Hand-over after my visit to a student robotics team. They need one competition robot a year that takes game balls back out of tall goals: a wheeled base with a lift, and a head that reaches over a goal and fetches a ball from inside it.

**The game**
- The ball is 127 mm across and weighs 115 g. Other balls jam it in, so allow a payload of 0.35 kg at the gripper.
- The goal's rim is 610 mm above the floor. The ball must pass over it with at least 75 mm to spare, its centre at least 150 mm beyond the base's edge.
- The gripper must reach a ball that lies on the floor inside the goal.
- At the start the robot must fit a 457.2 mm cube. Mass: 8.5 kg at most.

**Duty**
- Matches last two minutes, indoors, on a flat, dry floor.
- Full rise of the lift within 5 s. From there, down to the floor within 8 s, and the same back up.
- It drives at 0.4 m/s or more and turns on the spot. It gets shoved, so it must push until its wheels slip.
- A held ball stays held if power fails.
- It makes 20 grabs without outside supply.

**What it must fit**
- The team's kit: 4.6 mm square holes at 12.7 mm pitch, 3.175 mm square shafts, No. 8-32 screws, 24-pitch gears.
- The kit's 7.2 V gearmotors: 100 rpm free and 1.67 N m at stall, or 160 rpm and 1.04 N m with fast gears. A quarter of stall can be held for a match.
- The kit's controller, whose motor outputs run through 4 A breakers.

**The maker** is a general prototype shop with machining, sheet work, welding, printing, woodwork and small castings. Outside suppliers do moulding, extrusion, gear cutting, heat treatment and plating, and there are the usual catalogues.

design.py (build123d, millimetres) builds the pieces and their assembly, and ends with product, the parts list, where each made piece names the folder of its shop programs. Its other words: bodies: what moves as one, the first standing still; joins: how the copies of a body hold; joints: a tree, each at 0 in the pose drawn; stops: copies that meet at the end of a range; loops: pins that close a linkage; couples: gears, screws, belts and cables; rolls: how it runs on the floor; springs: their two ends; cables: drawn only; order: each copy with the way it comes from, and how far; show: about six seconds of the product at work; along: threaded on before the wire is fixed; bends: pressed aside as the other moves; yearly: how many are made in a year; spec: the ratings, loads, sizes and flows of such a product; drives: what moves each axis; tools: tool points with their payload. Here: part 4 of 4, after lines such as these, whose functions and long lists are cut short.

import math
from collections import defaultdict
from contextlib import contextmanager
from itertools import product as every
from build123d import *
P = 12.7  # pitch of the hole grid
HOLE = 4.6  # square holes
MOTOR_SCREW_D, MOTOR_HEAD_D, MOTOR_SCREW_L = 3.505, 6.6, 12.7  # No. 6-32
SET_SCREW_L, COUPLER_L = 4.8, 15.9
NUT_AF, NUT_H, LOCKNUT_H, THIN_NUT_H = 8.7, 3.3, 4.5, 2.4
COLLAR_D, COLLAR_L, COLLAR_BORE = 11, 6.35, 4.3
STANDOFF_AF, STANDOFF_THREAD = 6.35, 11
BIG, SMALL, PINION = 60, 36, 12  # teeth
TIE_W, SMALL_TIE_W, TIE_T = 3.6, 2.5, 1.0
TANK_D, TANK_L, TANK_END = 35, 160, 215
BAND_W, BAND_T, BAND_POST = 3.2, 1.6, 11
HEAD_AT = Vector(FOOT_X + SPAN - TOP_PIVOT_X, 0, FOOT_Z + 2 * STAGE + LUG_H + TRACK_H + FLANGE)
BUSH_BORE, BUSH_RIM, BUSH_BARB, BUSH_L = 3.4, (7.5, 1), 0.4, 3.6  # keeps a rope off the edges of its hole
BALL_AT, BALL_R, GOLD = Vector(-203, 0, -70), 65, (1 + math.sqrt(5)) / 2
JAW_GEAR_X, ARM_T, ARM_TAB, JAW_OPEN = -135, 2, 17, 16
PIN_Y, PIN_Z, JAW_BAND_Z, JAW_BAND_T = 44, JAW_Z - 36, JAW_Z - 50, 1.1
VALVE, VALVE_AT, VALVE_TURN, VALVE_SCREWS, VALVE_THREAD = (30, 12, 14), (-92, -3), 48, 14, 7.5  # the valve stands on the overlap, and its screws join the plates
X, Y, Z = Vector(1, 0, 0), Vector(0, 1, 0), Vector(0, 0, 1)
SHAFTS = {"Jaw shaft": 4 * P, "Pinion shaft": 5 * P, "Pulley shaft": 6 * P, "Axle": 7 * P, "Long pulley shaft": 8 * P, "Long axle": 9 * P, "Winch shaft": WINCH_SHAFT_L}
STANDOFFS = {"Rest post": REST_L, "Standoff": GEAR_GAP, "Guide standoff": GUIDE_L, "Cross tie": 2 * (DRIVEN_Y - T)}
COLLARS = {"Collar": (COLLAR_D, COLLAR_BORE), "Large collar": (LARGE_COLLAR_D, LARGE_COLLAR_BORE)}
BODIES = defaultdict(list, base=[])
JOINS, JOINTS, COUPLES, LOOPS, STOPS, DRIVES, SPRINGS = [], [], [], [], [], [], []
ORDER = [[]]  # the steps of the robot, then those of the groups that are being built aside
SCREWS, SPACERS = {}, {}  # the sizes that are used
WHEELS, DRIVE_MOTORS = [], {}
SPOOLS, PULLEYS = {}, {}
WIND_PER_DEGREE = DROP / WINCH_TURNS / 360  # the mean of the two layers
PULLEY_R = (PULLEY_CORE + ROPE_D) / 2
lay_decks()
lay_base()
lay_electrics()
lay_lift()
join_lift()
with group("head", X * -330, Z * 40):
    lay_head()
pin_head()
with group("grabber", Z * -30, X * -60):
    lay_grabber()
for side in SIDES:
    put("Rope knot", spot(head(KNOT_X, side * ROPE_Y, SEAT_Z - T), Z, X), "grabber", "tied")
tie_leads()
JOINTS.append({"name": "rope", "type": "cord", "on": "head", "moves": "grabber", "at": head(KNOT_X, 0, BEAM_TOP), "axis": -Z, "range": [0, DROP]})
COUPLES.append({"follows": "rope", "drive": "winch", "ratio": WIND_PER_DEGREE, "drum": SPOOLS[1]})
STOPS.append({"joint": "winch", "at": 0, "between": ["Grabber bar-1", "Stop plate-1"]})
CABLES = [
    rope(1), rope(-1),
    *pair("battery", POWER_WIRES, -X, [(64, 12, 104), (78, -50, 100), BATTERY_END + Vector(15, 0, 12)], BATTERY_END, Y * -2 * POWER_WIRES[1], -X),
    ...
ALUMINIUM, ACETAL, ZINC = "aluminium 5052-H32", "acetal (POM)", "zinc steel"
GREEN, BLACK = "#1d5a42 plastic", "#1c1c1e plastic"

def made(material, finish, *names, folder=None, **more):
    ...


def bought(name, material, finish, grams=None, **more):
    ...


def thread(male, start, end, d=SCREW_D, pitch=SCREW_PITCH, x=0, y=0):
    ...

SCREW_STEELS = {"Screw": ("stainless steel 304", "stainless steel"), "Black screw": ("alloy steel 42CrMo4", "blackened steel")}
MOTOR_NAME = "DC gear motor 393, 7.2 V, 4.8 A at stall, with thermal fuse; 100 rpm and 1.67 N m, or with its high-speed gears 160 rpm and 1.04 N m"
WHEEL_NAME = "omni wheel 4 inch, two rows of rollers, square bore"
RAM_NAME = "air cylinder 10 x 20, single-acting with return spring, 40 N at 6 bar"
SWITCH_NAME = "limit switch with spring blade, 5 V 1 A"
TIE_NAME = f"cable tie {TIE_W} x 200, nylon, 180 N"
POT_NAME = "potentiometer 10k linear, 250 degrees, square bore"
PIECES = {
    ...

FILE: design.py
    **made("alloy steel 42CrMo4", ZINC, *SHAFTS, "Jack shaft"),
    **made("alloy steel 42CrMo4", ZINC, "Short axle", folder="pulley_shaft"),
    **made("alloy steel 42CrMo4", ZINC, "Crossing pin", threads=[thread(False, 0, STANDOFF_THREAD)]),
    **{name: made("free-cutting steel 11SMnPb30", ZINC, name, threads=[thread(False, 0, 0) | {"from": [d / 2, 0, COLLAR_L / 2], "to": [bore / 2, 0, COLLAR_L / 2]}])[name] for name, (d, bore) in COLLARS.items()},
    **{name: made("aluminium 6061-T6", "aluminium", name, threads=[thread(False, 0, STANDOFF_THREAD), thread(False, l, l - STANDOFF_THREAD)])[name] for name, l in STANDOFFS.items()},
    **{name: bought(f"VEX high-strength spur gear, {teeth} teeth, 24 diametral pitch", ACETAL, GREEN) for name, teeth in (("Large gear", BIG), ("Small gear", SMALL))},
    "Pinion": bought(f"VEX metal pinion, {PINION} teeth, 24 diametral pitch, square bore", "sintered steel", "steel"),
    "Gear insert": bought("VEX square insert for high-strength gears", "sintered steel", "steel"),
    "Bearing flat": bought("VEX bearing flat, three holes", ACETAL, BLACK),
    "Pillow block": bought("VEX pillow block bearing", ACETAL, BLACK),
    "Controller": bought("VEX Cortex robot controller, 7.2 V, with power switch, two 4 A breakers, 10 motor ports and 20 sensor ports", "ABS", "#3c3f43 plastic", 137),
    "Power expander": bought("VEX power expander, 7.2 V, with a 4 A breaker and four motor channels", "ABS", "#3c3f43 plastic", 55),
    **{name: bought(f"button head socket screw No. 8-32 x {l}", *SCREW_STEELS[name.rpartition(" ")[0]], threads=[thread(True, 0, -l)]) for name, l in SCREWS.items()},
    **{name: bought(f"nylon spacer {d:g} x {bore:g} x {l:g}", "PA6", "#e6e4da plastic" if name.startswith(("Wide", "Washer", "White")) else BLACK) for name, (d, bore, l) in SPACERS.items()},
    "Motor screw": bought(f"button head socket screw No. 6-32 x {MOTOR_SCREW_L}", "steel", "stainless steel", threads=[thread(True, 0, -MOTOR_SCREW_L, MOTOR_SCREW_D)]),
    "Set screw": bought(f"socket set screw No. 8-32 x {SET_SCREW_L}", "steel", "blackened steel", threads=[thread(True, 0, -SET_SCREW_L)]),
    "Coupler": bought(f"threaded stud No. 8-32 x {COUPLER_L}", "steel", "blackened steel", threads=[thread(True, 0, -COUPLER_L)]),
    "Nut": bought("keps nut No. 8-32", "steel", ZINC, threads=[thread(False, 0, NUT_H)]),
    "Thin nut": bought("thin hexagon nut No. 8-32", "steel", ZINC, threads=[thread(False, 0, THIN_NUT_H)]),
    "Locknut": bought("nylon-insert lock nut No. 8-32, thin", "steel", ZINC, threads=[thread(False, 0, LOCKNUT_H)]),
    "Motor case": bought(MOTOR_NAME, "PA6-GF30", "#2a2a2d plastic", 77, threads=[thread(False, 0, -8, MOTOR_SCREW_D, x=k * P) for k in (1, 2)]),
    "Motor cap": bought(MOTOR_NAME, "PA6-GF30", GREEN, 4),
    "Motor output": bought(MOTOR_NAME, "steel", "steel", 6),
    "Motor tag": bought("self-adhesive label", "PVC", "white plastic"),
    "Wheel hub": bought(WHEEL_NAME, "PA6-GF30", "#3a3c3e plastic", 30),
    "Wheel rollers": bought(WHEEL_NAME, "rubber", "#22382f rubber", 75),
    "Battery": bought("NiMH battery pack 7.2 V 3000 mAh, six sub-C cells, with lead and a 15 A Y-lead", "steel", "#23357a plastic", 350),
    "Backup battery": bought("backup cell 9 V, alkaline, in its holder with lead", "steel", BLACK, 46),
    "Motor driver": bought("inline motor driver 29, PWM in, 8.5 V 4 A", "ABS", BLACK, 9),
    "Radio key": bought("USB radio key 2.4 GHz, 5 V 0.3 A", "ABS", "#e8e8ec plastic", 14),
    "Key pad": bought("self-adhesive hook-and-loop tape", "PA6", BLACK, 0.5),
    "Key socket": bought("USB-A extension lead, socket end", "PVC", BLACK, 6),
    "USB plug": bought("USB-A plug, moulded on its lead", "PVC", BLACK, 5),
    "Lead plug": bought("keyed plug 1x3, 2.54 mm pitch, with side tab", "PA6", BLACK, 0.5),
    "Battery plug": bought("keyed two-pole battery plug, 15 A", "PA6", "white plastic", 1.5),
    "Potentiometer case": bought(POT_NAME, "ABS", "#b3202a plastic", 8),
    "Potentiometer rotor": bought(POT_NAME, "acetal (POM)", BLACK, 1),
    "Limit switch": bought(SWITCH_NAME, "ABS", "#b3202a plastic", 5),
    "Switch blade": bought(SWITCH_NAME, "stainless spring steel 301", "stainless steel", flexible=True),
    "Reservoir": bought("air reservoir 110 ml, 7 bar, with filling valve", "stainless steel 304", "stainless steel", 170, threads=[thread(False, TANK_D + 0.5, TANK_D - 5.5, 5, 0.8, TANK_L / 2 - 9)]),
    "Air fitting": bought("push-in elbow M5 to 4 mm tube", "brass", "#e2701e plastic", 4, threads=[thread(True, 0, -3.5, 5, 0.8)]),
    "Valve": bought("miniature solenoid valve 3/2, 5 V 0.35 W, 7 bar, with driver and barbs for 4 and 2 mm tube", "PBT-GF30", BLACK, 12, threads=[thread(False, 0, VALVE_THREAD, x=k * VALVE_SCREWS / 2) for k in (-1, 1)]),
    "Air cylinder body": bought(RAM_NAME, "stainless steel 304", "stainless steel", 24),
    "Air cylinder rod": bought(RAM_NAME, "stainless steel 304", "chrome", 8),
    **{f"{name} tie": bought(TIE_NAME, "PA6", "white plastic", 0.9, flexible=True) for name in ("Motor driver", "Reservoir", "Link")},
    **{f"{name} tie": bought(f"cable tie {SMALL_TIE_W} x 100, nylon, 80 N", "PA6", "white plastic", 0.3, flexible=True) for name in ("Flange", "Rail", "Line", "Loop", "Festoon", "Shelf")},
    **{f"{name} tie": bought(f"releasable {TIE_NAME}", "PA6", "white plastic", 0.9, flexible=True) for name in ("Battery", "Backup battery")},
    "Rubber band": bought(f"rubber band 89 x {BAND_W} x {BAND_T}", "rubber NR", "#a87a42 rubber", 0.9),
    "Jaw band": bought(f"rubber band 64 x {BAND_W} x {JAW_BAND_T}", "rubber NR", "#a87a42 rubber", 0.5),
    "Rope bush": bought(f"nylon snap bush for a {HOLE} hole, bore {BUSH_BORE}", "PA6", BLACK, flexible=True),
    "Rope knot": bought("stopper knot in the end of the 3 mm rope", "nylon rope", "#ece8d6 plastic", 0.3),
    "Wound rope": bought("braided nylon rope 3 mm, 1.4 m", "nylon rope", "#ece8d6 plastic", 5),
    "Ball": bought("game ball 127 mm, hollow", "HDPE", "#b81c22 plastic", 115, prop=True),
}


def paid_out(length):
    """The winch lets this much rope down."""
    return {"winch": length / WIND_PER_DEGREE} | {body: math.degrees(length / PULLEY_R) * (-1 if "front" in body else 1) for body in PULLEYS}


product = {
    "name": "Competition robot with descoring winch",
    "yearly": 1,  # a team builds one robot for the season
    "pieces": PIECES,
    "bodies": dict(BODIES),
    "joins": JOINS,
    "joints": JOINTS,
    "stops": STOPS,
    "loops": LOOPS,
    "couples": COUPLES,
    "springs": SPRINGS,
    "bends": [["Switch blade-1", "Grabber bar-1"]],
    "rolls": {"along": Y, "wheels": WHEELS},  # with its two sides opposed it also turns on the spot
    "drives": DRIVES,
    "tools": [{"on": "Grabber bar-1", "at": HEAD_AT + BALL_AT, "payload_kg": 0.35}],  # one ball, and twice its weight to pull it free of the others
    "cables": CABLES,
    "order": ORDER[0],
    "show": [
        {"move": {"lift": -60}, "seconds": 1.5},
        {"move": {"roll": 300}, "seconds": 1},
        {"move": {"lift": 25}, "seconds": 1.5},
        {"move": paid_out(680), "seconds": 1.5},
        {"move": {"far jaw": JAW_OPEN}, "seconds": 0.4},
        {"move": {"far jaw": 0}, "seconds": 0.4},
        {"move": paid_out(0), "seconds": 1.5},
    ],
    "spec": {
        "grams": 6700,
        "volts": 7.2,
        "loads": [{"on": "Pulley beam-1", "newtons": 9, "way": -Z}],  # the grabber with its payload, and a jerk
    },
}
